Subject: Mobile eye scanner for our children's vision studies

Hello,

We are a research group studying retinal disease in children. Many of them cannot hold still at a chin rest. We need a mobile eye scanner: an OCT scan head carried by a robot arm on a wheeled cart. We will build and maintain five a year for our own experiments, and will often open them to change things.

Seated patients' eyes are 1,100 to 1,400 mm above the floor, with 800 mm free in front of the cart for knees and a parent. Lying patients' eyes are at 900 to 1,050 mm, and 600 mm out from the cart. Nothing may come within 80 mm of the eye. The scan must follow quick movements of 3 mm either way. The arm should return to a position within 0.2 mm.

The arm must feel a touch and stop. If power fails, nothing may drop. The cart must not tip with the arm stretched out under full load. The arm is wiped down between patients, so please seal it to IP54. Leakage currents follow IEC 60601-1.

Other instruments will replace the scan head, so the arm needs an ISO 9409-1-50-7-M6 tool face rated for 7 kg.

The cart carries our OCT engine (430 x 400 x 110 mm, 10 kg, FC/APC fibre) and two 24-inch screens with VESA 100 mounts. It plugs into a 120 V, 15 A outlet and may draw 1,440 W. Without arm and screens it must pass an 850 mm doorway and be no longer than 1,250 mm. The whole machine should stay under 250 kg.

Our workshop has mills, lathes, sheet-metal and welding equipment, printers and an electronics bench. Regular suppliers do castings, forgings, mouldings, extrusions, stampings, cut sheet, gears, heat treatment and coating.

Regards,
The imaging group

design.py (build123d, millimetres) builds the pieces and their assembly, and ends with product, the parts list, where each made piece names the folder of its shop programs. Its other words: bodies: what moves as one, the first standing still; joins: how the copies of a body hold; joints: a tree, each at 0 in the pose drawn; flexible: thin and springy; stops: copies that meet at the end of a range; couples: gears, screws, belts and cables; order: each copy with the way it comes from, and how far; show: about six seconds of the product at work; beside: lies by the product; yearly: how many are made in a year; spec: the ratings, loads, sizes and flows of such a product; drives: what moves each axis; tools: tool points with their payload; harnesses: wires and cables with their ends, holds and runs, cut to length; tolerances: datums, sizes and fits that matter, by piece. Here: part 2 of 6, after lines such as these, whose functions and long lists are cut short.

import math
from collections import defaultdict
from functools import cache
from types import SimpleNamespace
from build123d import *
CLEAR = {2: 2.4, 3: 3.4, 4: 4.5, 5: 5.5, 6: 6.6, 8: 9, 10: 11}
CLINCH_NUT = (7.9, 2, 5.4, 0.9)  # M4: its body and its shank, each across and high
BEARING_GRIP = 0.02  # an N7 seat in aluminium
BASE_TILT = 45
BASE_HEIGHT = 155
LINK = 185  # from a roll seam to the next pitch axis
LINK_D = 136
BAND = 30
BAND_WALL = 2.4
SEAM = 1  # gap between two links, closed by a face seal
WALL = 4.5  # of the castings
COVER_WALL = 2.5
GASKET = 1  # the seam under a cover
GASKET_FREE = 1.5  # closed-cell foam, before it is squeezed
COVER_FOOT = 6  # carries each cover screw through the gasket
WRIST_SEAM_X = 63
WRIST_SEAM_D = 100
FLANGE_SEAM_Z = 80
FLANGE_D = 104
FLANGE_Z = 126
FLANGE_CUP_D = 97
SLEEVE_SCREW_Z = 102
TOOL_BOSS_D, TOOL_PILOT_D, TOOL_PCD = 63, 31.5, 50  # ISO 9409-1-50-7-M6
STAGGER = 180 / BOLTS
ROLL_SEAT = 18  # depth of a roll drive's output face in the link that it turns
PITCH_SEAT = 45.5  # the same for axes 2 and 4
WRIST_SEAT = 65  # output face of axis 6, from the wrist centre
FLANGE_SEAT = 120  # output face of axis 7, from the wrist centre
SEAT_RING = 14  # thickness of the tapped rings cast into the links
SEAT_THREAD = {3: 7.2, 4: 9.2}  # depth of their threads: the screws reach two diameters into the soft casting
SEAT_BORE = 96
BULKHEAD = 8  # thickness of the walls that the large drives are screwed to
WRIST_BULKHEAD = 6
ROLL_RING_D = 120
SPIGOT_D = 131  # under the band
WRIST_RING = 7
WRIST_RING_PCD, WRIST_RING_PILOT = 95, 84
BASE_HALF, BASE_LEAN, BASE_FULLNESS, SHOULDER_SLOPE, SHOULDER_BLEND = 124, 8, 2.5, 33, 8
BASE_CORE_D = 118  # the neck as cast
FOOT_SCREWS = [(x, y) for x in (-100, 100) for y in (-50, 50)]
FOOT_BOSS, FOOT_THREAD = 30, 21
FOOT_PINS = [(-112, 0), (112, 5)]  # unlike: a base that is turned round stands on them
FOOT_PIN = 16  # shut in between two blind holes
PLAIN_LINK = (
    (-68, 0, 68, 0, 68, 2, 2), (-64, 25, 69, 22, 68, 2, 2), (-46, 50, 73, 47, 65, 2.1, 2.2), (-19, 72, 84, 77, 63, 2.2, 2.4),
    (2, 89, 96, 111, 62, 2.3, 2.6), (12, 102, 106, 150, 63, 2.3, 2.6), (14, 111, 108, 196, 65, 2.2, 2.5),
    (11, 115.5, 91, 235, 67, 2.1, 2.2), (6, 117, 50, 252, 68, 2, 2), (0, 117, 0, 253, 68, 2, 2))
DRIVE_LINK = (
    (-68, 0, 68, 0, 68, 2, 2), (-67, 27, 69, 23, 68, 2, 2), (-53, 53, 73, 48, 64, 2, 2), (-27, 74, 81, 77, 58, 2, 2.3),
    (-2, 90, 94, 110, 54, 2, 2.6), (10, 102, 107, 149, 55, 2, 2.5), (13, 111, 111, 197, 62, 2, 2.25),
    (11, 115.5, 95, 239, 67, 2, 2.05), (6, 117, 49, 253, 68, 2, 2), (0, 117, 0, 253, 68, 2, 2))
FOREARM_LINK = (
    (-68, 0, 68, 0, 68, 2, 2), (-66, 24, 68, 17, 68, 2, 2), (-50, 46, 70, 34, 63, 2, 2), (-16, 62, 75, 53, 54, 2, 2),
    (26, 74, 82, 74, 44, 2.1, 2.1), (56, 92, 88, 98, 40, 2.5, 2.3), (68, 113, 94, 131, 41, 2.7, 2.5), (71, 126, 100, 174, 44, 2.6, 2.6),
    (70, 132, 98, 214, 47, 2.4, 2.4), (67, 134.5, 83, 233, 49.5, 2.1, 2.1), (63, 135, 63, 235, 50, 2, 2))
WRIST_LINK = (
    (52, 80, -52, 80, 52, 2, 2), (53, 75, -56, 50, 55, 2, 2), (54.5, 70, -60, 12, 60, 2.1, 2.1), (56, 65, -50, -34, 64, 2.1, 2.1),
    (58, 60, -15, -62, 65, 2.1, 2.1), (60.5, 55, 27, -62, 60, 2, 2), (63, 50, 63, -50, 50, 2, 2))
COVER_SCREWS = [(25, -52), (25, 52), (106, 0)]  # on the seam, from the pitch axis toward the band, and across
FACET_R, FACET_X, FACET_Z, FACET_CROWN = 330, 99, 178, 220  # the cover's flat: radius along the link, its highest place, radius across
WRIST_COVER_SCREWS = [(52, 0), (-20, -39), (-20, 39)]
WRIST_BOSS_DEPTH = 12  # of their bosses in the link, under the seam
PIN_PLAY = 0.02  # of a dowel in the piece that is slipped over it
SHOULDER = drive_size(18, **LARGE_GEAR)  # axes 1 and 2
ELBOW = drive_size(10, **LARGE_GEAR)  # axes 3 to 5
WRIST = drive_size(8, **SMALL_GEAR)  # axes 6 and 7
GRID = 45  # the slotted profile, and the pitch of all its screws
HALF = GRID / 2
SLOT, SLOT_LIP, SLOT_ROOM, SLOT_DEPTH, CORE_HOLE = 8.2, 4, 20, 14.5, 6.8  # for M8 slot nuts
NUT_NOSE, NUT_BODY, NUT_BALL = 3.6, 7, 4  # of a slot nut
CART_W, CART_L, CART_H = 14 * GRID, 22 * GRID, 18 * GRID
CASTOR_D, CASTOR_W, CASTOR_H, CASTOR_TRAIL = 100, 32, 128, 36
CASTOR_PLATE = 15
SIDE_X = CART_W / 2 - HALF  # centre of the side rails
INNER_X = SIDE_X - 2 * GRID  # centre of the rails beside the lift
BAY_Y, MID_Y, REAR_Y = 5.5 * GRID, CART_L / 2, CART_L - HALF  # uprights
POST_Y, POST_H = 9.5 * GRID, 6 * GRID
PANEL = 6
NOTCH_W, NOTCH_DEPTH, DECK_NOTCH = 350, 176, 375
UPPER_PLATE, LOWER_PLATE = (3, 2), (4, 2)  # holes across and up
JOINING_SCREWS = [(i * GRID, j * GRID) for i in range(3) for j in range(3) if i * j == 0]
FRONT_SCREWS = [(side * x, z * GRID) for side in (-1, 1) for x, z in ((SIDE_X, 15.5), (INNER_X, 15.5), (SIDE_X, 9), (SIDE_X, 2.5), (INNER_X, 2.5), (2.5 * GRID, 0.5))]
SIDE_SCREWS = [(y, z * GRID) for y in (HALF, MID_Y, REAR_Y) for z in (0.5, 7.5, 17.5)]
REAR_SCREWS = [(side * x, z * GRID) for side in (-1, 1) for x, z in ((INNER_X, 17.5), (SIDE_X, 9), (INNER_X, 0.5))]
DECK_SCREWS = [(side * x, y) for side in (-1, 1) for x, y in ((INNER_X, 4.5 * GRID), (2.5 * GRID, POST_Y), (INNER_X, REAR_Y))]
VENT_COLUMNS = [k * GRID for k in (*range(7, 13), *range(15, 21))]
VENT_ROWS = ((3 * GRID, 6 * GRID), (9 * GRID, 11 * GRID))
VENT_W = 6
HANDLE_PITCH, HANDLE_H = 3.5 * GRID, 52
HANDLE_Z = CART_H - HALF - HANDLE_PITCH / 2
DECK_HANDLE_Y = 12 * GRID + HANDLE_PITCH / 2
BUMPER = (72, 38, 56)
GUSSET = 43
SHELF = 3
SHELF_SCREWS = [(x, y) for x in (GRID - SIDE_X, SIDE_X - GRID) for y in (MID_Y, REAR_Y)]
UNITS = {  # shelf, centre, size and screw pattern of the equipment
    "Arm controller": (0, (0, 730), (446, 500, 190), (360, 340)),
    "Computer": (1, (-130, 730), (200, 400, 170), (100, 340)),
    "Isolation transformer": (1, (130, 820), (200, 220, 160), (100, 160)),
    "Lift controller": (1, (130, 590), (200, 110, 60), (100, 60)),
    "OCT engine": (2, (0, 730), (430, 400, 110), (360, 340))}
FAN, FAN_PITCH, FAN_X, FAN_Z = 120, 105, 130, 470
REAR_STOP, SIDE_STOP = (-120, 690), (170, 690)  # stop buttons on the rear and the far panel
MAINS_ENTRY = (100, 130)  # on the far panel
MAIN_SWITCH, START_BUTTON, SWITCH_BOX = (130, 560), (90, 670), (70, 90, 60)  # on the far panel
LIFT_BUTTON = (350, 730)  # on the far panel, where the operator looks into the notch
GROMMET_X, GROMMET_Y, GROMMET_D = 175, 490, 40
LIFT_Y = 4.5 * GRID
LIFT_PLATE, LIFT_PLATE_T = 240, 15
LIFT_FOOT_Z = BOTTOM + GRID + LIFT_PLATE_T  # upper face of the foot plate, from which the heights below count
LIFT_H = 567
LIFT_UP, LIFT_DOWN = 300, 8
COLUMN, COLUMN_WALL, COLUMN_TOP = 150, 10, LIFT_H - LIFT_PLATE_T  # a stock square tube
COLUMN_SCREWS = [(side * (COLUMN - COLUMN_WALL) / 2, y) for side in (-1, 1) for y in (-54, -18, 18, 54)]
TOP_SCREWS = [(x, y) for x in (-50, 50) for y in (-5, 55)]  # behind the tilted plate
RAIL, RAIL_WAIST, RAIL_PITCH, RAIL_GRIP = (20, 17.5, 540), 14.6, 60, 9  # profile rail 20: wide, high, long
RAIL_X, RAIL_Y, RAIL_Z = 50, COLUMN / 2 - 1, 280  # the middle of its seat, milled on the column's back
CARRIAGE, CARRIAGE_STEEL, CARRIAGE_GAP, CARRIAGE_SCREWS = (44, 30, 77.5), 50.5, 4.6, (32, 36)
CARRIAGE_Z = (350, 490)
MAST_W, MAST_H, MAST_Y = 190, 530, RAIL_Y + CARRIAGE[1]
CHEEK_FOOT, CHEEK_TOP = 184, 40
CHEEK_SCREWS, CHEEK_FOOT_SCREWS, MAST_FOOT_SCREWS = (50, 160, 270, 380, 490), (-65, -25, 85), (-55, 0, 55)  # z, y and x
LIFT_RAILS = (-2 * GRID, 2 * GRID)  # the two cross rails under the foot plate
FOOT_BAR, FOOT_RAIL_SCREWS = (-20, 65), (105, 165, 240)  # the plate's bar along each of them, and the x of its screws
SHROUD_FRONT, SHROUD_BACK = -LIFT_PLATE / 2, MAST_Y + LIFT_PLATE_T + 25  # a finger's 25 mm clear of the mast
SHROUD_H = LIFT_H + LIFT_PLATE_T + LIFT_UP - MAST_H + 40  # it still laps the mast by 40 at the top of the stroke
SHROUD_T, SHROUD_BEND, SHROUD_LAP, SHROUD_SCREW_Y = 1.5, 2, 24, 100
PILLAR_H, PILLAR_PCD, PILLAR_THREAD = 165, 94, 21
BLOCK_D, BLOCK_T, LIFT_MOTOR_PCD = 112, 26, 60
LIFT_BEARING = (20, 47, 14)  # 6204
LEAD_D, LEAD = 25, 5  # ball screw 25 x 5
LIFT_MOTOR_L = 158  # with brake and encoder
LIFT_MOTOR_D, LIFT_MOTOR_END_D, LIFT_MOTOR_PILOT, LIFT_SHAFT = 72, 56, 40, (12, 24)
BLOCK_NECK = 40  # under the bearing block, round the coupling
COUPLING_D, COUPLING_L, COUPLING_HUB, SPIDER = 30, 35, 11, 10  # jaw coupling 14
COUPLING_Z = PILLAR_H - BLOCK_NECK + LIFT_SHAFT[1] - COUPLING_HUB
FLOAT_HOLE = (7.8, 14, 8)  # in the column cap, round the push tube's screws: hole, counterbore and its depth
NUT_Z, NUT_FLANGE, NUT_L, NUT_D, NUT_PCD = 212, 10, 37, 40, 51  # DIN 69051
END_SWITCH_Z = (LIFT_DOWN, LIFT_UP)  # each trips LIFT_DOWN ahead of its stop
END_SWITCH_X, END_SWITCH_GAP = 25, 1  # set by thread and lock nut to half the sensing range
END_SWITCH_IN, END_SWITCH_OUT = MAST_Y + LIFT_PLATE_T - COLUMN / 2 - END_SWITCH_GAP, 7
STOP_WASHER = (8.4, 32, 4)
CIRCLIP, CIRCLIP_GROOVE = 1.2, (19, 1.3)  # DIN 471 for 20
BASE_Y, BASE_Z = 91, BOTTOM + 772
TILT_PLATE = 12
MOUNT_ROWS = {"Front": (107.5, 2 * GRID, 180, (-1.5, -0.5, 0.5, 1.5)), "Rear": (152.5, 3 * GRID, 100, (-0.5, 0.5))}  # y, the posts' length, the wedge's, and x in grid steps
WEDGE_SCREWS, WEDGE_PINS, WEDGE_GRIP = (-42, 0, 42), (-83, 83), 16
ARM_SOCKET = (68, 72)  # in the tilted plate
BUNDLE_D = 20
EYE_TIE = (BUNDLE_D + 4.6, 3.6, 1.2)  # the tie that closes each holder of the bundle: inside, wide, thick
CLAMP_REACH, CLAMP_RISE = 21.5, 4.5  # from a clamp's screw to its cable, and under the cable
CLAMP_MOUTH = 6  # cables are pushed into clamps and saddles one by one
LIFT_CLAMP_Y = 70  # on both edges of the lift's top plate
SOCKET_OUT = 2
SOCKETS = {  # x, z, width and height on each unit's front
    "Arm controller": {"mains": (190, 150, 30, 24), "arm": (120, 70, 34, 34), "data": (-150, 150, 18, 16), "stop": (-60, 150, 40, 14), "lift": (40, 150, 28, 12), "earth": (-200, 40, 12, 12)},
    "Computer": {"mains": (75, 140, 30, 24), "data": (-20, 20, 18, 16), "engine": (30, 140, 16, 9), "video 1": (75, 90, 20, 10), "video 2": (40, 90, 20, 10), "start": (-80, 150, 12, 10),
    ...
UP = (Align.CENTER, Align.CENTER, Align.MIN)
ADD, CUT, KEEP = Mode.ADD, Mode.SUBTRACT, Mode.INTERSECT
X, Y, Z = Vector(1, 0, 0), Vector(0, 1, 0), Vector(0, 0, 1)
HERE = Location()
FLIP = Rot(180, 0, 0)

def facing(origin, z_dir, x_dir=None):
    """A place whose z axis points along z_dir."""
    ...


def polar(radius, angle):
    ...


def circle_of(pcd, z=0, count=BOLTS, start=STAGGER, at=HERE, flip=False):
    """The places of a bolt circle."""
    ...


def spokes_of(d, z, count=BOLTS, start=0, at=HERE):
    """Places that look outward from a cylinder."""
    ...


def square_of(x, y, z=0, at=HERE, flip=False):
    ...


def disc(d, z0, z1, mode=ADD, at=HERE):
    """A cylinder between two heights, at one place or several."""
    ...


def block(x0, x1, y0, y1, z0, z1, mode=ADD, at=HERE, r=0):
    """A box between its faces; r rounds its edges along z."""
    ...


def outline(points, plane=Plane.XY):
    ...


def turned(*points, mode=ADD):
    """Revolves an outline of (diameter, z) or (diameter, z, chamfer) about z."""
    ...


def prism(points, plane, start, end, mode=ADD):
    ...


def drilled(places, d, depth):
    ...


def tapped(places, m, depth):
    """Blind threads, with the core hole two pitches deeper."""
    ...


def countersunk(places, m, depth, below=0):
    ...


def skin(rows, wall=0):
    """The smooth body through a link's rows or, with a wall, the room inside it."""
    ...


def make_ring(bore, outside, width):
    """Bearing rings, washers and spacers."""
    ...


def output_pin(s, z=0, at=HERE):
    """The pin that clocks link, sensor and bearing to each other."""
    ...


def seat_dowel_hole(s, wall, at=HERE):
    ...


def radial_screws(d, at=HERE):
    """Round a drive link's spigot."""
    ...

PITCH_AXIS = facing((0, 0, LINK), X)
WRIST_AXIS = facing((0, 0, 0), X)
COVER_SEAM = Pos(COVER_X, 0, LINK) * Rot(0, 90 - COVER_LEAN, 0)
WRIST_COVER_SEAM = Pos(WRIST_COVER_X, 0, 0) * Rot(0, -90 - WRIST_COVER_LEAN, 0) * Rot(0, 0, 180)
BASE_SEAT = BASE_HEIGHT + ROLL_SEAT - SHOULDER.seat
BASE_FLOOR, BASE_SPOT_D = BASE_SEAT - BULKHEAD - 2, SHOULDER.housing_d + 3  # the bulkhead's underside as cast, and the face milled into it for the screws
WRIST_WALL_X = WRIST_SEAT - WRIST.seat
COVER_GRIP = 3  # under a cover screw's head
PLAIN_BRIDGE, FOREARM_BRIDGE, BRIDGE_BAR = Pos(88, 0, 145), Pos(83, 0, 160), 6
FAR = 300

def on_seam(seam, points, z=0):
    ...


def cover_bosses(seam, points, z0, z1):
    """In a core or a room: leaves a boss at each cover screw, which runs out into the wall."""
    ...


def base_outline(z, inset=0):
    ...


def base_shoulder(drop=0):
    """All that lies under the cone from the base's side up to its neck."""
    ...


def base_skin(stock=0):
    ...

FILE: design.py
def base_core(stock=1):
    floor = BASE_FLOOR
    with BuildPart() as core:
        loft([base_outline(-stock, WALL), base_outline(BASE_HEIGHT, WALL)])
        turned(*base_shoulder(6), (LINK_D - 3, floor), (0, floor), mode=KEEP)
        for points, radius, high in ((FOOT_SCREWS, 10, FOOT_BOSS), (FOOT_PINS, 6, 18)):
            for x, y in points:
                with BuildSketch(Plane.XY.offset(-5)):
                    with Locations(Pos(x, y) * Rot(0, 0, math.degrees(math.atan2(y, x))) * Pos(15, 0)):
                        SlotCenterToCenter(30, 2 * radius)
                extrude(amount=high + 5, mode=CUT)
        turned((0, BASE_HEIGHT + 25), (BASE_CORE_D - 2, BASE_HEIGHT + 25), (BASE_CORE_D, BASE_HEIGHT), (BASE_CORE_D - 2, BASE_SEAT + 5, 2), (SHOULDER.gear_d - 4, BASE_SEAT + 4),
               (SHOULDER.gear_d - 5, floor - 2), (0, floor - 2))
    return core.part


def make_arm_base():
    s = SHOULDER
    with BuildPart() as base:
        add(base_skin())
        add(base_core(), mode=CUT)
        disc(s.out_d + 3, BASE_SEAT + 3, BASE_HEIGHT, CUT)
        disc(s.housing_d + 0.05, BASE_SEAT, BASE_HEIGHT, CUT)
        disc(s.gear_d + 1, 0, BASE_HEIGHT, CUT)
        disc(BASE_SPOT_D, 0, BASE_SEAT - BULKHEAD, CUT)
        drilled(circle_of(s.seat_pcd, BASE_SEAT), CLEAR[s.screw], BULKHEAD)
        seat_dowel_hole(s, BULKHEAD, Pos(0, 0, BASE_HEIGHT + ROLL_SEAT))
        tapped([Pos(x, y) * FLIP for x, y in FOOT_SCREWS], 10, FOOT_THREAD)
        drilled([Pos(x, y) * FLIP for x, y in FOOT_PINS], 6, 12)
    return base.part


def roll_mouth():
    """In a core: leaves the tapped ring for a roll drive's output."""
    disc(FAR, -1, ROLL_SEAT + SEAT_RING, CUT)
    turned((0, -1), (ROLL_RING_D - 6, -1), (ROLL_RING_D - 6, ROLL_SEAT - 2.5), (SEAT_BORE, ROLL_SEAT - 2.5), (SEAT_BORE, ROLL_SEAT + SEAT_RING + 1), (0, ROLL_SEAT + SEAT_RING + 1))


def tie_bridge(at):
    """In a core: leaves a bridge on the link's outer wall, to which the bus is tied."""
    with BuildPart(mode=Mode.PRIVATE) as bridge:
        block(-BRIDGE_BAR / 2, 25, -11, 11, -BRIDGE_BAR / 2, BRIDGE_BAR / 2, at=at * facing((0, 0, 0), Y), r=6)
        block(BRIDGE_BAR / 2, 35, -5, 5, -BRIDGE_BAR, BRIDGE_BAR, CUT, at * facing((0, 0, 0), Y), r=2.5)
    add(bridge.part, mode=CUT)


def output_seat(s, at, mouth, depth):
    """Bores a link from its mouth for a drive's torque sensor: clearance, pilot, threads and pin hole."""
    if depth - mouth > 3:
        disc(s.out_d + 2, mouth - 1, depth - 3, CUT, at)
    disc(s.out_d + 0.05, mouth - 1, depth, CUT, at)
    tapped(circle_of(s.out_pcd, depth, at=at, flip=True), s.screw, SEAT_THREAD[s.screw])
    drilled(output_pin(s, depth, at) * FLIP, s.pin[0] + PIN_PLAY, s.pin_out + 1)


@cache
def plain_link_core():
    with BuildPart() as ring:
        disc(LINK_D + 6, PITCH_SEAT - 3, PITCH_SEAT + SEAT_RING, at=PITCH_AXIS)
        disc(SEAT_BORE, 0, FAR, CUT, PITCH_AXIS)
    with BuildPart() as core:
        add(skin(PLAIN_LINK, WALL))
        add(ring.part, mode=CUT)
        tie_bridge(PLAIN_BRIDGE)
        roll_mouth()
    return core.part


def make_plain_link():
    """Links 1 and 3: a hollow swan neck from a roll axis to the next pitch axis."""
    with BuildPart() as link:
        add(skin(PLAIN_LINK))
        add(plain_link_core(), mode=CUT)
        output_seat(SHOULDER, HERE, 0, ROLL_SEAT)
        output_seat(SHOULDER, PITCH_AXIS * Rot(0, 0, 90), PITCH_SEAT - 3, PITCH_SEAT)
    return link.part


@cache
def drive_link_core():
    with BuildPart() as core:
        add(skin(DRIVE_LINK, WALL))
        disc(LINK_D + 6, -1, SEAM / 2 + BULKHEAD + 1.5, CUT, PITCH_AXIS)
        disc(ELBOW.gear_d - 4, -1, 2 * BULKHEAD, at=PITCH_AXIS)
        disc(FAR, -1, BULKHEAD, CUT)
        disc(ROLL_RING_D - 5, -BAND, BULKHEAD + 1)
        cover_bosses(COVER_SEAM, COVER_SCREWS, -12, 5)
    return core.part


def make_drive_link():
    """Links 2 and 4: each houses the drives at both its ends. Its origin lies at the band."""
    s = ELBOW
    with BuildPart() as link:
        add(skin(DRIVE_LINK))
        split(bisect_by=Plane(COVER_SEAM), keep=Keep.BOTTOM)
        disc(SPIGOT_D, SEAM - BAND, 1)
        add(drive_link_core(), mode=CUT)
        disc(LINK_D + 4, -1, SEAM, CUT, PITCH_AXIS)
        disc(s.housing_d + 2, s.seat - PITCH_SEAT, 2, at=PITCH_AXIS)  # seat of the pitch drive
        disc(s.gear_d + 0.02, -1, 2 * BULKHEAD, CUT, PITCH_AXIS)
        disc(s.housing_d + 1, s.seat - PITCH_SEAT + BULKHEAD, FAR, CUT, PITCH_AXIS)
        drilled(circle_of(s.seat_pcd, 2 * BULKHEAD, at=PITCH_AXIS), CLEAR[s.screw], 2 * BULKHEAD)
        seat_dowel_hole(s, BULKHEAD, facing((-PITCH_SEAT, 0, LINK), -X, -Z))
        disc(ROLL_RING_D, -BAND, BULKHEAD + 1, CUT)
        countersunk(radial_screws(SPIGOT_D), 5, 7, 0.5)
        tapped(on_seam(COVER_SEAM, COVER_SCREWS), 3, 7)
    return link.part


def link_cover(rows, seam, screws, facet=None):
    """The part of a link's skin beyond its seam, as a shell with sunk screw bosses."""
    with BuildPart() as room:
        add(skin(rows, COVER_WALL))
        split(bisect_by=Plane(seam), keep=Keep.TOP)
        if facet:
            add(facet(COVER_WALL), mode=KEEP)
        cover_bosses(seam, screws, -1, FAR)
    with BuildPart() as cover:
        add(skin(rows))
        split(bisect_by=Plane(seam).offset(GASKET), keep=Keep.TOP)
        if facet:
            add(facet(0), mode=KEEP)
        add(room.part, mode=CUT)
        disc(COVER_FOOT, 0, GASKET + 0.5, at=on_seam(seam, screws))
        disc(CLEAR[3], 0, FAR, CUT, on_seam(seam, screws))
        disc(7, GASKET + COVER_GRIP, FAR, CUT, on_seam(seam, screws))
    return cover.part


def cover_facet(inset):
    """The gently crowned flat on the outside of a drive link's cover."""
    reach, half = FACET_R - inset, 90
    edge = reach - FACET_CROWN + math.sqrt(FACET_CROWN**2 - half**2)
    with BuildPart() as facet:
        with BuildSketch(Pos(FACET_X - FACET_R, 0, FACET_Z) * Rot(0, -20, 0)):
            with BuildLine():
                ThreePointArc((edge, -half), (reach, 0), (edge, half))
                Polyline((edge, half), (reach - 130, half), (reach - 130, -half), (edge, -half))
            make_face()
        revolve(axis=Axis((FACET_X - FACET_R, 0, FACET_Z), Y), revolution_arc=55)
    return facet.part


def make_link_cover():
    return link_cover(DRIVE_LINK, COVER_SEAM, COVER_SCREWS, cover_facet)


def make_wrist_cover():
    return link_cover(WRIST_LINK, WRIST_COVER_SEAM, WRIST_COVER_SCREWS)


def make_cover_gasket(rows, seam, screws):
    outer, inner = (seam.inverse() * (skin(rows, wall) & Face.make_rect(2 * FAR, 2 * FAR, Plane(seam))).face() for wall in (0.3, WALL))
    with BuildPart() as opening:
        extrude(inner, GASKET_FREE, dir=Z)
        cover_bosses(HERE, screws, 0, GASKET_FREE)
    with BuildPart() as gasket:
        extrude(outer, GASKET_FREE, dir=Z)
        add(opening.part, mode=CUT)
        disc(COVER_FOOT + 0.4, 0, GASKET_FREE, CUT, on_seam(HERE, screws))
    return gasket.part


@cache
def forearm_link_core():
    with BuildPart() as core:
        add(skin(FOREARM_LINK, WALL))
        disc(WRIST_SEAM_D + 4, WRIST_SEAM_X - 1, WRIST_SEAT + 10, CUT, PITCH_AXIS)
        disc(WRIST.rim_d - 4, WRIST_SEAM_X - 1, WRIST_SEAT + 12, at=PITCH_AXIS)
        tie_bridge(FOREARM_BRIDGE)
        roll_mouth()
    return core.part


def make_forearm_link():
    """Link 5: a dome, and a flat hollow strut that carries the wrist from one side."""
    with BuildPart() as link:
        add(skin(FOREARM_LINK))
        add(forearm_link_core(), mode=CUT)
        output_seat(ELBOW, HERE, 0, ROLL_SEAT)
        output_seat(WRIST, PITCH_AXIS * Rot(0, 0, -90), WRIST_SEAM_X, WRIST_SEAT)
    return link.part


@cache
def wrist_link_core():
    s = WRIST
    with BuildPart() as wall:
        disc(FAR, WRIST_WALL_X - WRIST_BULKHEAD - 1.5, WRIST_WALL_X + 2, at=WRIST_AXIS)
        disc(s.gear_d - 4, 0, FAR, CUT, WRIST_AXIS)
        block(-26, 26, s.seat_pcd / 2 + 1, FAR, 0, FAR, CUT, WRIST_AXIS, r=4)  # the motor of axis 7 passes here
        disc(14, 0, FAR, CUT, WRIST_AXIS * Pos(0, s.seat_pcd / 2 + 6.5))
    with BuildPart() as core:
        add(skin(WRIST_LINK, WALL))
        add(wall.part, mode=CUT)
        disc(FAR, FLANGE_SEAM_Z - 10, FAR, CUT)
        disc(WRIST_RING_PILOT - 5, FLANGE_SEAM_Z - 11, FLANGE_SEAM_Z + 1)
        disc(FAR, WRIST_SEAM_X - 6, FAR, CUT, WRIST_AXIS)
        disc(s.out_d - 3, WRIST_SEAM_X - 7, WRIST_SEAM_X + 1, at=WRIST_AXIS)
        cover_bosses(WRIST_COVER_SEAM, WRIST_COVER_SCREWS, -WRIST_BOSS_DEPTH, 5)
    return core.part


def make_wrist_link():
    """Link 6: the egg that houses the drives of axes 6 and 7. Its origin is the wrist centre."""
    s = WRIST
    with BuildPart() as link:
        add(skin(WRIST_LINK))
        split(bisect_by=Plane(WRIST_COVER_SEAM), keep=Keep.BOTTOM)
        add(wrist_link_core(), mode=CUT)
        disc(FAR, WRIST_SEAM_X - SEAM, FAR, CUT, WRIST_AXIS)
        disc(s.out_d + 2, WRIST_SEAM_X - 6.5, FAR, CUT, WRIST_AXIS)
        disc(s.housing_d + 0.05, WRIST_WALL_X, FAR, CUT, WRIST_AXIS)
        disc(s.housing_d + 1, -FAR, WRIST_WALL_X - WRIST_BULKHEAD, CUT, WRIST_AXIS)
        disc(s.gear_d + 1, 0, FAR, CUT, WRIST_AXIS)
        drilled(circle_of(s.seat_pcd, WRIST_WALL_X, at=WRIST_AXIS), CLEAR[3], WRIST_BULKHEAD)
        disc(WRIST_RING_PILOT, FLANGE_SEAM_Z - 11, FAR, CUT)
        seat_dowel_hole(s, WRIST_BULKHEAD, facing((WRIST_SEAT, 0, 0), X, -Z))
        tapped(circle_of(WRIST_RING_PCD, FLANGE_SEAM_Z), 3, 7)
        drilled(Pos(WRIST_RING_PCD / 2, 0, FLANGE_SEAM_Z), s.dowel[0], s.dowel[1] / 2 + 1)
        tapped(on_seam(WRIST_COVER_SEAM, WRIST_COVER_SCREWS), 3, 7)
    return link.part


def make_band_half():
    """Hides the screws of axes 3 and 5."""
    with BuildPart() as band:
        revolve(outline([(LINK_D / 2 - BAND_WALL, 0), (LINK_D / 2, 0, 0.6), (LINK_D / 2, BAND - SEAM - 0.3, 0.6), (LINK_D / 2 - BAND_WALL, BAND - SEAM - 0.3)], Plane.XZ), Axis.Z, 179.8)
    return band.part


def sleeve_screws(d=FLANGE_D - 4, at=HERE):
    return spokes_of(d, SLEEVE_SCREW_Z - FLANGE_Z, start=STAGGER, at=at)


def make_tool_flange():
    """Link 7, with the tool face of ISO 9409-1-50-7-M6 on z = 0."""
    seat, skirt = FLANGE_SEAT - FLANGE_Z, SLEEVE_SCREW_Z - FLANGE_Z - 4
    with BuildPart() as flange:
        turned((TOOL_PILOT_D, 0, 0.5), (TOOL_BOSS_D, 0, 0.4), (TOOL_BOSS_D, -2), (FLANGE_CUP_D - 0.1, -2, 2), (FLANGE_CUP_D - 0.1, skirt, 0.4), (WRIST.out_d + 0.05, skirt, 0.5), (WRIST.out_d + 0.05, seat), (TOOL_PILOT_D, seat))
        drilled(circle_of(TOOL_PCD, start=0), 6, -seat)  # seven threads, and the pin hole at the top
        countersunk(circle_of(WRIST.out_pcd, -2, start=0), 3, 4)
        drilled(output_pin(WRIST, at=Rot(0, 0, 180)), WRIST.pin[0] + PIN_PLAY, -seat)
        drilled(sleeve_screws(FLANGE_CUP_D), 3, 5)
    return flange.part


def make_flange_sleeve():
    end = FLANGE_SEAM_Z + WRIST_RING + SEAM - FLANGE_Z
    screws = sleeve_screws()
    with BuildPart() as sleeve:
        turned((FLANGE_CUP_D, -5), (FLANGE_CUP_D + 2, -5), (FLANGE_D, -13), (FLANGE_D, end, 0.5), (FLANGE_CUP_D, end, 0.5))
        block(-7, 7, -6, 6, 0, 3, CUT, screws, r=3.5)
        drilled(screws, CLEAR[3], 3)
    return sleeve.part


# ================================================================ Cart
QUARTERS = [Rot(0, 0, 90 * k) for k in range(4)]


@cache
def profile_section():
    """The slotted 45 x 45 extrusion."""
    lip, floor, room = HALF - SLOT_LIP, HALF - SLOT_DEPTH, SLOT_ROOM / 2
    flank = [(HALF, SLOT / 2 + 1), (HALF - 1, SLOT / 2), (lip, SLOT / 2), (lip, room), (room + 2, room), (floor, floor - 2)]
    slot = outline(flank + [(x, -y) for x, y in reversed(flank)])
    with BuildSketch(mode=Mode.PRIVATE) as section:
        RectangleRounded(GRID, GRID, 2)
        add([turn * slot for turn in QUARTERS], mode=CUT)
        Circle(CORE_HOLE / 2, mode=CUT)
        with GridLocations(32.5, 32.5, 2, 2):
            Rectangle(7.5, 7.5, mode=CUT)
    return section.sketch


def make_rail(length, tapped_ends=0):
    with BuildPart() as rail:
        extrude(profile_section(), length, dir=Z)
        for end in (FLIP, Pos(0, 0, length))[:tapped_ends]:
            drilled(end, 8, 16)
    return rail.part


def make_slot_nut():
    """Drawn under the profile's face, which lies on z = 0; the slot runs along x. Its sprung ball keeps it where it is put."""
    # The teeth on its shoulders, which bite into the slot's lips, are left off
    flank = [(3.9, NUT_NOSE - SLOT_LIP), (3.9, -SLOT_LIP), (8, -SLOT_LIP), (8, -SLOT_LIP - NUT_BODY, 2.5)]
    with BuildPart() as nut:
        prism(flank + [(-p[0], *p[1:]) for p in reversed(flank)], Plane.YZ, -10, 10)
        drilled(HERE, 8, SLOT_DEPTH)
        disc(NUT_BALL, -SLOT_DEPTH, -SLOT_LIP - NUT_BODY, at=Pos(7, 0))  # the ball
    return nut.part


def make_gusset():
    with BuildPart() as gusset:
        prism([(0, 0), (GUSSET, 0), (GUSSET, PANEL), (PANEL, GUSSET), (0, GUSSET)], Plane.XZ, -21, 21)
        block(PANEL, GUSSET, -17, 17, PANEL, GUSSET, CUT)
        drilled([Pos(HALF, 0, PANEL), facing((PANEL, 0, HALF), X)], CLEAR[8], PANEL)
    return gusset.part


def make_corner_plate(across, up):
    with BuildPart() as plate:
        with BuildSketch():
            RectangleRounded(across * GRID - 1, up * GRID - 1, 4)
            with GridLocations(GRID, GRID, across, up):
                Circle(CLEAR[8] / 2, mode=CUT)
        extrude(amount=PANEL)
    return plate.part


def make_joining_plate():
    """Ties a front upright to the rail beside the lift."""
    edge, far = HALF - 0.5, 2.5 * GRID - 0.5
    with BuildPart() as plate:
        with BuildSketch() as plan:
            Polygon((-edge, -edge), (far, -edge), (far, edge), (edge, far), (-edge, far), align=None)
            fillet(plan.vertices(), 4)
            with Locations(*JOINING_SCREWS, (GRID, GRID)):
                Circle(CLEAR[8] / 2, mode=CUT)
        extrude(amount=PANEL)
    return plate.part


def handle_holes(x, y, upright=True):
    return [(x, y + d) if upright else (x + d, y) for d in (-HANDLE_PITCH / 2, HANDLE_PITCH / 2)]


def panel_holes(points):
    with Locations(*points):
        Circle(5, mode=CUT)  # wide, so that the sheet can grow


def make_front_panel():
    with BuildPart() as panel:
        with BuildSketch():
            Rectangle(CART_W, CART_H, align=(Align.CENTER, Align.MIN))
            with Locations((0, CART_H)):
                RectangleRounded(NOTCH_W, 2 * NOTCH_DEPTH, 3, mode=CUT)
                Rectangle(CART_W, 2 * UPPER_PLATE[1] * GRID, mode=CUT)
            with GridLocations(CART_W, 0, 2, 1):
                RectangleRounded(2 * LOWER_PLATE[0] * GRID, 2 * LOWER_PLATE[1] * GRID, 3, mode=CUT)
            panel_holes(FRONT_SCREWS + handle_holes(-SIDE_X, HANDLE_Z) + handle_holes(SIDE_X, HANDLE_Z) + handle_holes(0, HALF, False))
        extrude(amount=PANEL)
    return panel.part

def make_side_panel(far=False):
    with BuildPart() as panel:
        with BuildSketch():
            Rectangle(CART_L, CART_H, align=Align.MIN)
            for low, high in VENT_ROWS:
                with Locations(*[(y, (low + high) / 2) for y in VENT_COLUMNS]):
                    SlotOverall(high - low, VENT_W, rotation=90, mode=CUT)
            panel_holes(SIDE_SCREWS)
        extrude(amount=PANEL)
        if far:
            drilled([Pos(*at, PANEL) for at in (SIDE_STOP, MAIN_SWITCH, START_BUTTON, LIFT_BUTTON)], 22.3, PANEL)
            drilled(Pos(*MAINS_ENTRY, PANEL), 20.3, PANEL)
    return panel.part


def make_rear_panel():
    with BuildPart() as panel:
        with BuildSketch():
            Rectangle(CART_W, CART_H, align=(Align.CENTER, Align.MIN))
            panel_holes(REAR_SCREWS + handle_holes(-SIDE_X, HANDLE_Z) + handle_holes(SIDE_X, HANDLE_Z))
            with Locations((-FAN_X, FAN_Z), (FAN_X, FAN_Z)):
                with GridLocations(9, 32, 10, 3):
                    SlotOverall(28, 4.5, rotation=90, mode=CUT)  # too narrow for a child's finger
                with GridLocations(FAN_PITCH, FAN_PITCH, 2, 2):
                    Circle(2.5, mode=CUT)
        extrude(amount=PANEL)
        drilled(Pos(*REAR_STOP, PANEL), 22.3, PANEL)
    return panel.part


def make_deck():
    with BuildPart() as deck:
        with BuildSketch():
            Rectangle(CART_W + 2 * PANEL, CART_L, align=(Align.CENTER, Align.MIN))
            RectangleRounded(2 * INNER_X - GRID, 2 * DECK_NOTCH, 6, mode=CUT)
            with Locations((-SIDE_X, POST_Y), (SIDE_X, POST_Y)):
                RectangleRounded(3 * GRID, GRID + 2, 3, mode=CUT)
            with Locations((-SIDE_X - HALF, POST_Y), (SIDE_X + HALF, POST_Y)):
                RectangleRounded(2 * GRID + 2, 3 * GRID, 3, mode=CUT)
            with Locations((-GROMMET_X, GROMMET_Y), (GROMMET_X, GROMMET_Y)):
                Circle(GROMMET_D / 2, mode=CUT)
            panel_holes(DECK_SCREWS + handle_holes(-SIDE_X, DECK_HANDLE_Y) + handle_holes(SIDE_X, DECK_HANDLE_Y))
        extrude(amount=PANEL)
    return deck.part


def make_shelf():
    unit_holes = {(x + i * pattern[0] / 2, y + j * pattern[1] / 2) for _, (x, y), _, pattern in UNITS.values() for i in (-1, 1) for j in (-1, 1)}
    with BuildPart() as shelf:
        block(HALF + 5 - SIDE_X, SIDE_X - HALF - 5, MID_Y - HALF, CART_L - 2, 0, SHELF, r=5)
        drilled([Pos(x, y, SHELF) for x, y in SHELF_SCREWS], CLEAR[8], SHELF)
        drilled([Pos(x, y, SHELF) for x, y in sorted(unit_holes)], CLEAR[5], SHELF)
    return shelf.part


def make_castor_plate():
    with BuildPart() as plate:
        block(-GRID, GRID, -GRID, GRID, -CASTOR_PLATE, 0, r=4)
        with GridLocations(GRID, GRID, 2, 2):
            CounterBoreHole(CLEAR[8] / 2, 7.5, CASTOR_PLATE - PANEL, CASTOR_PLATE)
        drilled(HERE, 12, CASTOR_PLATE)
    return plate.part


CASTOR_AXLE = facing((CASTOR_TRAIL, 0, CASTOR_D / 2 - CASTOR_H), Y)


def make_castor_head():
    with BuildPart() as head:
        turned((0, 14), (12, 14, 1), (12, 0), (50, 0, 2), (50, -7), (12, -7), (12, -12.2), (20, -12.2), (20, -14), (0, -14))
    return head.part


def make_castor_fork():
    # The pedal locks wheel and swivel; it is drawn as part of the fork
    axle = CASTOR_D / 2 - CASTOR_H
    with BuildPart() as fork:
        prism([(-20, -7.1), (52, -7.1, 4), (66, -28), (50, -44), (CASTOR_TRAIL + 12, axle - 11, 6), (CASTOR_TRAIL - 12, axle - 11, 6), (-20, -30, 8)], Plane.XZ, -21, 21)
        disc(54, -22, -7.1)
        block(-30, 70, -18.5, 18.5, -CASTOR_H, -12.1, CUT)
        prism([(50, -21), (72, -27), (80, -36), (98, -38), (102, -48), (99, -49), (96, -41), (78, -39), (70, -30), (50, -24)], Plane.XZ, -19, 19)  # brake pedal
        disc(8, -21, 21, at=CASTOR_AXLE)
        for side in (-1, 1):
            disc(13, side * 21, side * 26, at=CASTOR_AXLE)
        drilled(HERE, 12.2, 13)
    return fork.part


def make_castor_wheel():
    with BuildPart() as wheel:
        disc(CASTOR_D, -CASTOR_W / 2, CASTOR_W / 2, at=CASTOR_AXLE)
        fillet(wheel.edges().filter_by(GeomType.CIRCLE), 8)
        for side in (-1, 1):
            disc(74, side * 12, side * CASTOR_W, CUT, CASTOR_AXLE)
        disc(24, -18.3, 18.3, at=CASTOR_AXLE)
        disc(8.2, -20, 20, CUT, CASTOR_AXLE)
    return wheel.part


def make_handle():
    with BuildPart() as handle:
        with BuildSketch(Plane.XZ):
            RectangleRounded(HANDLE_PITCH + 21, 2 * HANDLE_H, 24)
            RectangleRounded(HANDLE_PITCH - 21, 2 * HANDLE_H - 34, 10, mode=CUT)
        extrude(amount=13, both=True)
        fillet(handle.faces().filter_by(Axis.Y).edges(), 7)
        split(bisect_by=Plane.XY)
        feet = [Pos(x, y) for x, y in handle_holes(0, 0, False)]
        disc(CLEAR[8], 0, HANDLE_H, CUT, feet)
        disc(14, 9, HANDLE_H, CUT, feet)
    return handle.part


def make_bumper():
    with BuildPart() as bumper:
        Box(*BUMPER, align=UP)
        chamfer(bumper.edges().filter_by(lambda edge: edge.center().Z > 0), 4)
        with Locations((-HALF, 0, BUMPER[2]), (HALF, 0, BUMPER[2])):
            CounterBoreHole(CLEAR[8] / 2, 8.5, BUMPER[2] - 9, BUMPER[2])
    return bumper.part


def make_unit(name):
    """A piece of equipment, with its sockets toward the lift and air slots at the rear."""
    _, _, (w, d, h), pattern = UNITS[name]
    with BuildPart() as unit:
        block(-w / 2, w / 2, -d / 2, d / 2, 0, h, r=4)
        drilled(square_of(*pattern, flip=True), 5, 10)
        for x, z, wide, high in SOCKETS[name].values():
            block(-wide / 2, wide / 2, -high / 2, high / 2, 0, SOCKET_OUT, at=facing((x, -d / 2, z), -Y), r=1.5)
        block(-2, 2, d / 2 - 2, d / 2, 15, h - 15, CUT, [Pos(x, 0) for x in range(-72, 73, 16)])
    return unit.part


def make_fan():
    with BuildPart() as fan:
        block(-FAN / 2, FAN / 2, -FAN / 2, FAN / 2, -25, 0, r=6)
        drilled(HERE, FAN - 5, 25)
        drilled(square_of(FAN_PITCH, FAN_PITCH), 4, 25)
        disc(42, -23, 0)
        block(0, FAN / 2 - 1, -2, 2, -3, 0, at=QUARTERS)
        block(15, 53, -13, 13, -0.7, 0.7, at=[Rot(0, 0, k * 360 / 7) * Pos(0, 0, -14) * Rot(35, 0, 0) for k in range(7)])
    return fan.part


def make_stop_button():
    with BuildPart() as button:
        turned((0, 32), (40, 32, 5), (40, 20), (22, 16), (22, 8), (30, 8), (30, 0), (22, 0), (22, -18), (0, -18))
    return button.part


def make_button_contacts():
    with BuildPart() as contacts:
        disc(30, -PANEL - 14, -PANEL)
        block(-15, 15, -20, 20, -48, -PANEL - 14, r=2)
        drilled(HERE, 22, 19)
    return contacts.part


def make_main_switch_knob():
    with BuildPart() as knob:
        turned((0, 10), (46, 10, 2), (46, 0), (22, 0), (22, -18), (0, -18))
        block(-5, 5, -21, 21, 10, 28, r=4)
    return knob.part


def make_main_switch():
    wide, high, deep = SWITCH_BOX
    with BuildPart() as case:
        block(-wide / 2, wide / 2, -high / 2, high / 2, -PANEL - deep, -PANEL, r=5)
        drilled(HERE, 22, 19)
    return case.part


def make_push_button():
    with BuildPart() as button:
        turned((0, 7), (23, 7), (23, 9), (30, 9, 1), (30, 0), (22, 0), (22, -18), (0, -18))
    return button.part


def make_cord_gland():
    with BuildPart() as gland:
        turned((8.4, 22), (22, 22, 4), (22, 6), (26, 6), (26, 0), (20, 0), (20, -13), (8.4, -13))
    return gland.part


def make_gland_nut():
    with BuildPart() as nut:
        prism([polar(15, 60 * k) for k in range(6)], Plane.XY, 0, 5)
        disc(20, 0, 5, CUT)
    return nut.part


def make_grommet():
    with BuildPart() as grommet:
        turned((GROMMET_D - 5, 2, 1), (GROMMET_D + 8, 2, 1), (GROMMET_D + 8, 0), (GROMMET_D, 0), (GROMMET_D, -PANEL), (GROMMET_D + 1.2, -PANEL), (GROMMET_D - 1, -PANEL - 3),
               (GROMMET_D - 5, -PANEL - 3, 1))
    return grommet.part


def make_keyboard():
    with BuildPart() as keyboard:
        block(-145, 145, -60, 60, 0, 10, r=6)
        block(-8, 8, -8, 8, 10, 14, at=list(GridLocations(19, 19, 14, 5)))
    return keyboard.part


def make_mouse():
    with BuildPart() as mouse:
        block(-29, 29, -50, 50, 0, 30, r=26)
        fillet(mouse.faces().sort_by(Axis.Z)[-1].edges(), 20)
    return mouse.part


# ================================================================ Lift below its top plate
RAILS = [facing((x, RAIL_Y, RAIL_Z), Y) for x in (-RAIL_X, RAIL_X)]
CARRIAGES = [[rail * Pos(0, RAIL_Z - z) for z in CARRIAGE_Z] for rail in RAILS]
MAST = facing((0, MAST_Y + LIFT_PLATE_T, MAST_H / 2), Y)  # the middle of its back
CHEEK_X = (MAST_W - LIFT_PLATE_T) / 2
CHEEKS = [facing((x + LIFT_PLATE_T / 2, 0, 0), X) for x in (-CHEEK_X, CHEEK_X)]
MAST_FEET = [(x, MAST_Y + LIFT_PLATE_T / 2) for x in MAST_FOOT_SCREWS]
CHEEK_FEET = [(x, y) for x in (-CHEEK_X, CHEEK_X) for y in CHEEK_FOOT_SCREWS]
MAST_SCREWS = [MAST * Pos(x, MAST_H / 2 - z) for x in (-CHEEK_X, CHEEK_X) for z in CHEEK_SCREWS]
END_SWITCHES = [MAST * Pos(END_SWITCH_X, MAST_H / 2 - z) for z in END_SWITCH_Z]


def rail_screws(z, at=HERE):
    count = RAIL[2] // RAIL_PITCH
    return [at * Pos(0, (k - (count - 1) / 2) * RAIL_PITCH, z) for k in range(count)]


def carriage_screws():
    return [screw for pair in CARRIAGES for at in pair for screw in square_of(*CARRIAGE_SCREWS, CARRIAGE[1] + LIFT_PLATE_T, at)]


def rail_bar(length, mode=ADD):
    half, high, waist = RAIL[0] / 2, RAIL[1], RAIL_WAIST / 2
    flank = [(half, 0), (half, 8), (waist, 10), (waist, 12), (half, 14), (half, high + (mode == CUT) / 2, 1)]
    prism(flank + [(-p[0], *p[1:]) for p in reversed(flank)], Plane.XZ, -length / 2, length / 2, mode)


def make_guide_rail():
    with BuildPart() as rail:
        rail_bar(RAIL[2])
        with Locations(*rail_screws(RAIL[1])):
            CounterBoreHole(3, 4.75, RAIL[1] - RAIL_GRIP, RAIL[1])
    return rail.part


def make_guide_carriage():
    """Its balls are preloaded, so it lies on the rail's flanks without play."""
    wide, high, long = CARRIAGE
    with BuildPart() as carriage:
        block(-wide / 2, wide / 2, -CARRIAGE_STEEL / 2, CARRIAGE_STEEL / 2, CARRIAGE_GAP, high)
        block(0.5 - wide / 2, wide / 2 - 0.5, -long / 2, long / 2, CARRIAGE_GAP, high - 1)
        rail_bar(long, CUT)
        drilled(square_of(*CARRIAGE_SCREWS, high), 5, 6)
    return carriage.part


def make_lift_column():
    half, shoulder = COLUMN / 2, RAIL_X - RAIL[0] / 2
    with BuildPart() as column:
        block(-half, half, -half, half, LIFT_DOWN, COLUMN_TOP)
        block(COLUMN_WALL - half, half - COLUMN_WALL, COLUMN_WALL - half, half - COLUMN_WALL, LIFT_DOWN, COLUMN_TOP, CUT)
        for side, rail in zip((-1, 1), RAILS):
            block(side * shoulder, side * half, RAIL_Y, half, LIFT_DOWN, COLUMN_TOP, CUT)
            drilled(rail_screws(0, rail), 5, COLUMN_WALL)
        tapped(column_screws(COLUMN_TOP), 6, 14)
    return column.part


def column_screws(z, at=HERE):
    return [at * Pos(x, y, z) for x, y in COLUMN_SCREWS]


def make_column_cap():
    """The push tube floats 0.9 each way under it. Its screws are tightened last, with the lift run down, where the nut has found its place."""
    with BuildPart() as cap:
        block(-COLUMN / 2 - 3, COLUMN / 2 + 3, -COLUMN / 2, COLUMN / 2, -LIFT_PLATE_T, 0, r=3)
        with Locations(*column_screws(0)):
            CounterBoreHole(CLEAR[6] / 2, 5.5, 7, LIFT_PLATE_T)
        with Locations(*circle_of(NUT_PCD, 0, 4, 45)):
            CounterBoreHole(FLOAT_HOLE[0] / 2, FLOAT_HOLE[1] / 2, FLOAT_HOLE[2], LIFT_PLATE_T)
        drilled([Pos(x, y) for x, y in TOP_SCREWS], 8, LIFT_PLATE_T)
        drilled(HERE, STOP_WASHER[1] + 2, LIFT_PLATE_T)
    return cap.part


def make_mast_plate():
    """Carries the four carriages. It is drawn with its back on z = 0."""
    here = MAST.inverse()
    with BuildPart() as plate:
        block(-MAST_W / 2, MAST_W / 2, -MAST_H / 2, MAST_H / 2, -LIFT_PLATE_T, 0, r=2)
        drilled([here * at for at in carriage_screws()], CLEAR[5], LIFT_PLATE_T)
        drilled([here * at for at in MAST_SCREWS], CLEAR[8], LIFT_PLATE_T)
        drilled([here * at for at in END_SWITCHES], 8, LIFT_PLATE_T)
        tapped([here * Pos(x, y) * FLIP for x, y in MAST_FEET], 8, PILLAR_THREAD)
    return plate.part


def make_mast_cheek():
    toe = MAST_Y - CHEEK_FOOT
    with BuildPart() as cheek:
        prism([(toe, 0), (MAST_Y, 0), (MAST_Y, MAST_H), (MAST_Y - CHEEK_TOP, MAST_H), (toe, CHEEK_TOP)], Plane.XY, -LIFT_PLATE_T, 0)
        fillet(cheek.edges().filter_by(Axis.Z), 2)
        tapped([facing((MAST_Y, z, -LIFT_PLATE_T / 2), X) for z in CHEEK_SCREWS] + [facing((y, 0, -LIFT_PLATE_T / 2), -Y) for y in CHEEK_FOOT_SCREWS], 8, PILLAR_THREAD)
    return cheek.part


def foot_screws(z, at=HERE):
    """Along both cross rails, and in pairs on the side rails."""
    pattern = [(x, 0) for x in FOOT_RAIL_SCREWS] + [(SIDE_X, 0), (SIDE_X, GRID)]
    return [at * Pos(side * x, rail + y, z) for rail in LIFT_RAILS for side in (-1, 1) for x, y in pattern]


def make_lift_foot():
    """An H whose bars lie on both side rails, which bear the lift from below. Each bar and its cross rail are screwed into one beam."""
    (front, rear), (before, behind) = LIFT_RAILS, FOOT_BAR
    with BuildPart() as plate:
        with BuildSketch() as plan:
            with Locations((0, (front + before + rear + behind) / 2)):
                Rectangle(LIFT_PLATE, rear - front)
                with GridLocations(0, rear - front, 1, 2):
                    Rectangle(2 * SIDE_X + 3 * CLEAR[8], behind - before)
            fillet(plan.vertices(), 12)
        extrude(amount=-LIFT_PLATE_T)
        drilled(foot_screws(0), CLEAR[8], LIFT_PLATE_T)
        with Locations(*[Pos(x, y, -LIFT_PLATE_T) * FLIP for x, y in MAST_FEET + CHEEK_FEET], *circle_of(PILLAR_PCD, -LIFT_PLATE_T, 4, 45, flip=True)):
            CounterBoreHole(CLEAR[8] / 2, 7.5, LIFT_PLATE_T - PANEL, LIFT_PLATE_T)
        drilled(HERE, LIFT_MOTOR_END_D + 4, LIFT_PLATE_T)
    return plate.part


def mount_posts(row):
    """On the lift's top plate."""
    y, _, _, steps = MOUNT_ROWS[row]
    return [Pos(k * GRID, y - LIFT_Y) for k in steps]


def post_screws(z, at=HERE):
    return [at * post * Pos(0, 0, z) * FLIP for row in MOUNT_ROWS for post in mount_posts(row)]


LIFT_CLAMPS = {side: facing((side * LIFT_PLATE / 2, LIFT_CLAMP_Y, -LIFT_PLATE_T / 2), X * side) for side in (-1, 1)}
SHROUD_Y, SHROUD_HALF, SHROUD_TOP = (SHROUD_BACK + SHROUD_FRONT) / 2, (SHROUD_BACK - SHROUD_FRONT) / 2, -LIFT_PLATE_T - 0.5
SHROUD_HALVES = [Pos(0, SHROUD_Y) * Rot(0, 0, turn) for turn in (0, 180)]
SHROUD_TAB = SHROUD_SCREW_Y + 15
SHROUD_TAB_HOLES = [(side * y, d) for side in (-1, 1) for y, d in ((SHROUD_SCREW_Y, CLEAR[5]), (LIFT_CLAMP_Y - SHROUD_Y, CLEAR[8]))]
SHROUD_SEAM_Y, SHROUD_SEAM_Z = SHROUD_HALF - 14, (-40, -SHROUD_H / 2 - 10, 20 - SHROUD_H)


def shroud_screws(half, out=0):
    return [half * facing((LIFT_PLATE / 2 + out, y, -LIFT_PLATE_T / 2), X) for y in (-SHROUD_SCREW_Y, SHROUD_SCREW_Y)]


def shroud_seam_screws(half=HERE):
    return [half * facing((LIFT_PLATE / 2 + SHROUD_T, SHROUD_SEAM_Y, z), X) for z in SHROUD_SEAM_Z]


def shroud_nuts(half=HERE):
    return [half * facing((SHROUD_T - LIFT_PLATE / 2, -SHROUD_SEAM_Y, z), X) for z in SHROUD_SEAM_Z]


def make_shroud_half():
    """Two of these hang from the top plate as a smooth tube. It shuts in mast, cheeks and cap over the whole stroke, and passes deck and rails at a gap that never closes."""
    x, y, t = LIFT_PLATE / 2, SHROUD_HALF, SHROUD_T
    with BuildPart() as shroud:
        with BuildSketch(Plane.XY.offset(-SHROUD_H)):
            with BuildLine():
                inside = FilletPolyline((x, y - SHROUD_BEND), (x, -y), (t - x, -y), (t - x, SHROUD_LAP - y), radius=SHROUD_BEND)
                outside = FilletPolyline((x + t, y - SHROUD_BEND), (x + t, -y - t), (-x, -y - t), (-x, SHROUD_LAP - y), radius=SHROUD_BEND + t)
                for tip in (0, 1):
                    Line(inside @ tip, outside @ tip)
            make_face()
        extrude(amount=SHROUD_H + SHROUD_TOP, dir=Z)
        block(x, x + t, -SHROUD_TAB, SHROUD_TAB, SHROUD_TOP, 0)
        for at, d in SHROUD_TAB_HOLES:
            drilled(facing((x + t, at, -LIFT_PLATE_T / 2), X), d, t)
        drilled(shroud_seam_screws(), CLEAR[5], t)
        drilled(shroud_nuts(), CLINCH_NUT[2], t)
    return shroud.part


def make_lift_top():
    with BuildPart() as plate:
        block(-LIFT_PLATE / 2, LIFT_PLATE / 2, SHROUD_FRONT, SHROUD_BACK, -LIFT_PLATE_T, 0, r=12)
        with Locations(*post_screws(-LIFT_PLATE_T)):
            CounterBoreHole(CLEAR[8] / 2, 7.5, LIFT_PLATE_T - PANEL, LIFT_PLATE_T)
        drilled([Pos(x, y) for x, y in TOP_SCREWS], CLEAR[8], LIFT_PLATE_T)
        tapped(list(LIFT_CLAMPS.values()), 8, 13)
        tapped([at for half in SHROUD_HALVES for at in shroud_screws(half)], 5, 11)
    return plate.part


def make_pillar():
    with BuildPart() as pillar:
        turned((0, 0), (16, 0, 0.5), (16, PILLAR_H, 0.5), (0, PILLAR_H))
        tapped([FLIP, Pos(0, 0, PILLAR_H)], 8, PILLAR_THREAD)
    return pillar.part


def make_bearing_block():
    """The bearing's seat and the motor's pilot are one bore."""
    floor, seat = BLOCK_T - LIFT_BEARING[2], LIFT_BEARING[1] - BEARING_GRIP
    with BuildPart() as housing:
        turned((LIFT_MOTOR_PILOT, -BLOCK_NECK, 0.5), (LIFT_MOTOR_D, -BLOCK_NECK, 0.5), (LIFT_MOTOR_D, 0), (BLOCK_D, 0, 0.5), (BLOCK_D, BLOCK_T, 0.5), (seat, BLOCK_T, 0.5), (seat, floor), (LIFT_MOTOR_PILOT, floor))
        drilled(circle_of(PILLAR_PCD, BLOCK_T, 4, 45), CLEAR[8], BLOCK_T)
        with Locations(*circle_of(LIFT_MOTOR_PCD, BLOCK_T, 4, 0)):
            CounterBoreHole(2.9, 4.75, 6, BLOCK_T + BLOCK_NECK)
    return housing.part


def make_bearing_cover():
    """With the circlip, it keeps the screw down when the lift is driven against something."""
    with BuildPart() as cover:
        with BuildSketch():
            Circle(BLOCK_D / 2 + 2)
            Circle(LIFT_BEARING[1] / 2 - 3, mode=CUT)
            with PolarLocations(PILLAR_PCD / 2, 4, 45):
                Circle(CLEAR[8] / 2, mode=CUT)
        extrude(amount=PANEL)
    return cover.part


def make_circlip():
    inner = CIRCLIP_GROOVE[0] / 2
    with BuildPart() as ring:
        with BuildSketch():
            with Locations((0, 0.5)):
                Circle(inner + 2.1)
            RectangleRounded(11.6, inner + 3.5, 1.5, align=(Align.CENTER, Align.MAX))
            Circle(inner, mode=CUT)
            Rectangle(3.6, 2 * inner, align=(Align.CENTER, Align.MAX), mode=CUT)
            with Locations((-3.8, -inner - 1.3), (3.8, -inner - 1.3)):
                Circle(1, mode=CUT)
        extrude(amount=CIRCLIP)
    return ring.part


def make_lift_motor():
    with BuildPart() as motor:
        turned((0, -12.2), (12.05, -12.2), (12.05, 3), (LIFT_MOTOR_PILOT - 0.04, 3, 0.5), (LIFT_MOTOR_PILOT - 0.04, 0), (LIFT_MOTOR_D, 0, 1), (LIFT_MOTOR_D, -48), (63, -48), (63, -120),
               (LIFT_MOTOR_END_D, -120), (LIFT_MOTOR_END_D, -LIFT_MOTOR_L, 2), (0, -LIFT_MOTOR_L))
        disc(28.1, -12.2, -3.9, CUT)
        drilled(circle_of(LIFT_MOTOR_PCD, 0, 4, 0), 5, 12)
    return motor.part


def shaft_key(z):
    """DIN 6885, 4 x 4, in the coupling's hub that begins at z."""
    block(0, LIFT_SHAFT[0] / 2 + 1.5, -2, 2, z + 0.5, z + COUPLING_HUB - 0.5)


def make_lift_motor_shaft():
    d, length = LIFT_SHAFT
    with BuildPart() as shaft:
        turned((0, length), (d, length, 0.5), (d, -4), (28, -4), (28, -12), (0, -12))
        shaft_key(length - COUPLING_HUB)
    return shaft.part


def make_coupling_hub():
    with BuildPart() as hub:
        turned((LIFT_SHAFT[0], 0, 0.5), (COUPLING_D, 0, 0.5), (COUPLING_D, COUPLING_HUB), (LIFT_SHAFT[0], COUPLING_HUB))
        block(0, LIFT_SHAFT[0] / 2 + 1.8, -2, 2, 0, COUPLING_HUB, CUT)
        for jaw in (90, 270):
            prism([polar(r, jaw + side * 22.5) for r, side in ((8.5, -1), (COUPLING_D, -1), (COUPLING_D, 1), (8.5, 1))], Plane.XY, COUPLING_HUB, (COUPLING_L + SPIDER) / 2)
        disc(COUPLING_D, 0, COUPLING_L, KEEP)
    return hub.part


def make_coupling_spider():
    """Takes up what is left of offset and tilt between gear motor and screw. If it fails, the hubs' jaws still hold the load."""
    with BuildPart() as spider:
        turned((10, (COUPLING_L - SPIDER) / 2), (COUPLING_D, (COUPLING_L - SPIDER) / 2), (COUPLING_D, (COUPLING_L + SPIDER) / 2), (10, (COUPLING_L + SPIDER) / 2))
        add([turn * make_coupling_hub() for turn in QUARTERS[:2]], mode=CUT)
    return spider.part


def make_ball_screw():
    shoulder, end = PILLAR_H + BLOCK_T, NUT_Z + NUT_L + LIFT_UP
    journal, seat, (groove, wide) = LIFT_BEARING[0] + 0.01, shoulder - LIFT_BEARING[2], CIRCLIP_GROOVE
    stub, root = LIFT_SHAFT[0], COUPLING_Z + COUPLING_L
    with BuildPart() as screw:
        turned((0, root - COUPLING_HUB), (stub, root - COUPLING_HUB, 0.5), (stub, root), (journal, root, 0.5), (journal, seat - wide), (groove, seat - wide), (groove, seat), (journal, seat),
               (journal, shoulder), (LEAD_D, shoulder), (LEAD_D, end, 1), (0, end))
        shaft_key(root - COUPLING_HUB)
        drilled(Pos(0, 0, end), 8, 18)
    return screw.part


def make_ball_nut():
    with BuildPart() as nut:
        turned((LEAD_D + 0.1, 0), (2 * NUT_PCD - NUT_D, 0), (2 * NUT_PCD - NUT_D, NUT_FLANGE), (NUT_D - 0.03, NUT_FLANGE), (NUT_D - 0.03, NUT_L, 0.5), (LEAD_D + 0.1, NUT_L))
        drilled(circle_of(NUT_PCD, NUT_FLANGE, 4, 45), CLEAR[6], NUT_FLANGE)
    return nut.part


PUSH_TUBE_L = COLUMN_TOP - NUT_Z - NUT_FLANGE


def make_push_tube():
    with BuildPart() as tube:
        disc(2 * NUT_PCD - NUT_D, 0, PUSH_TUBE_L)
        disc(NUT_D, 0, PUSH_TUBE_L, CUT)
        disc(NUT_D + 1, 0, NUT_L - NUT_FLANGE + 1, CUT)  # clears the nut's body
        tapped(circle_of(NUT_PCD, PUSH_TUBE_L, 4, 45) + circle_of(NUT_PCD, 0, 4, 45, flip=True), 6, 14)
    return tube.part


def make_end_switch():
    with BuildPart() as switch:
        disc(8, -END_SWITCH_IN, END_SWITCH_OUT)
        prism([polar(7.5, 60 * k) for k in range(6)], Plane.XY, 0, 4)
    return switch.part


BASE = Pos(0, BASE_Y, BASE_Z) * Rot(BASE_TILT, 0, 0)
GUIDE_SCREWS = [facing((2 - BASE_HALF, y, -TILT_PLATE / 2), -X) for y in (-10, 10)]


def wedge_place(row):
    y, post, _, _ = MOUNT_ROWS[row]
    return Pos(0, y, LIFT_FOOT_Z + LIFT_H + LIFT_PLATE_T + post)


def wedge_height(row):
    """At its middle."""
    slope, foot = math.radians(BASE_TILT), wedge_place(row).position
    return BASE_Z + (foot.Y - BASE_Y) * math.tan(slope) - TILT_PLATE / math.cos(slope) - foot.Z


def on_wedge(row, xs, at=HERE, z=0):
    """Places on a wedge's slope, in the frame at."""
    return [at.inverse() * wedge_place(row) * Pos(x, 0, wedge_height(row)) * Rot(BASE_TILT, 0, 0) * Pos(0, 0, z) for x in xs]


def wedge_post_screws(row, at=HERE):
    return [at * Pos(post.position.X, 0, WEDGE_GRIP) for post in mount_posts(row)]


def make_mount_wedge(row):
    """Lies on a row of square-cut posts, so that every screw of the arm's mount stands square to its joint."""
    half, middle, rise = MOUNT_ROWS[row][2] / 2, wedge_height(row), HALF * math.tan(math.radians(BASE_TILT))
    with BuildPart() as wedge:
        prism([(-HALF, 0), (HALF, 0), (HALF, middle + rise), (-HALF, middle - rise)], Plane.YZ, -half, half)
        split(bisect_by=Plane.XY.offset(round(middle + rise) - 2), keep=Keep.BOTTOM)
        drilled(wedge_post_screws(row), CLEAR[8], WEDGE_GRIP)
        disc(15, 0, middle, CUT, wedge_post_screws(row))
        tapped(on_wedge(row, WEDGE_SCREWS, wedge_place(row)), 8, 15)
        if row == "Front":
            drilled(on_wedge(row, WEDGE_PINS, wedge_place(row)), 6, FOOT_PIN / 2 + 1)
    return wedge.part


def make_tilted_plate():
    with BuildPart() as plate:
        block(2 - BASE_HALF, BASE_HALF - 2, 2 - BASE_HALF, BASE_HALF - 2, -TILT_PLATE, 0, r=102)
        drilled([Pos(x, y) for x, y in FOOT_SCREWS], CLEAR[10], TILT_PLATE)
        drilled([Pos(x, y) for x, y in FOOT_PINS], 6, FOOT_PIN / 2)
        drilled(Pos(*ARM_SOCKET), 20, TILT_PLATE)
        tapped(GUIDE_SCREWS, 5, 13)
        drilled([at for row in MOUNT_ROWS for at in on_wedge(row, WEDGE_SCREWS, BASE, TILT_PLATE)], CLEAR[8], TILT_PLATE)
        drilled(on_wedge("Front", WEDGE_PINS, BASE, TILT_PLATE), 6 + PIN_PLAY, TILT_PLATE)
    return plate.part


def make_arm_socket():
    with BuildPart() as socket:
        turned((0, 18), (23, 18, 1), (23, 4), (27, 4), (27, 0), (20, 0), (20, -TILT_PLATE), (0, -TILT_PLATE))
    return socket.part


def cable_eye(at, d=BUNDLE_D):
    """A ring with its mouth toward x. The bundle's has a groove for the tie that closes it."""
    disc(d + 6, -7, 7, at=at)
    disc(d, -20, 20, CUT, at)
    block(0, d, -CLAMP_MOUTH / 2, CLAMP_MOUTH / 2, -7, 7, CUT, at)
    if d == BUNDLE_D:
        inside, wide, thick = EYE_TIE
        add(at * Pos(0, 0, -wide / 2 - 0.3) * make_ring(inside, inside + 2 * thick + 1.6, wide + 0.6), mode=CUT)


def make_eye_tie():
    inside, wide, thick = EYE_TIE
    with BuildPart() as tie:
        add(Pos(0, 0, -wide / 2) * make_ring(inside, inside + 2 * thick, wide))
        block(inside / 2 + 0.8, inside / 2 + 5, -2.8, 2.8, -3, 3, r=0.8)
    return tie.part


def clamp_eye(d):
    return facing((CLAMP_REACH, 0, d / 2 + CLAMP_RISE), Y, Z)


def make_cable_clamp(d):
    """A clip under one M8 screw; the cable runs along y beside it."""
    with BuildPart() as clamp:
        block(-9, CLAMP_REACH, -7.5, 7.5, 0, PANEL)
        block(CLAMP_REACH - d / 2 - 3, CLAMP_REACH, -7.5, 7.5, 0, d / 2 + CLAMP_RISE)
        cable_eye(clamp_eye(d), d)
        disc(CLEAR[8], 0, PANEL, CUT)
    return clamp.part
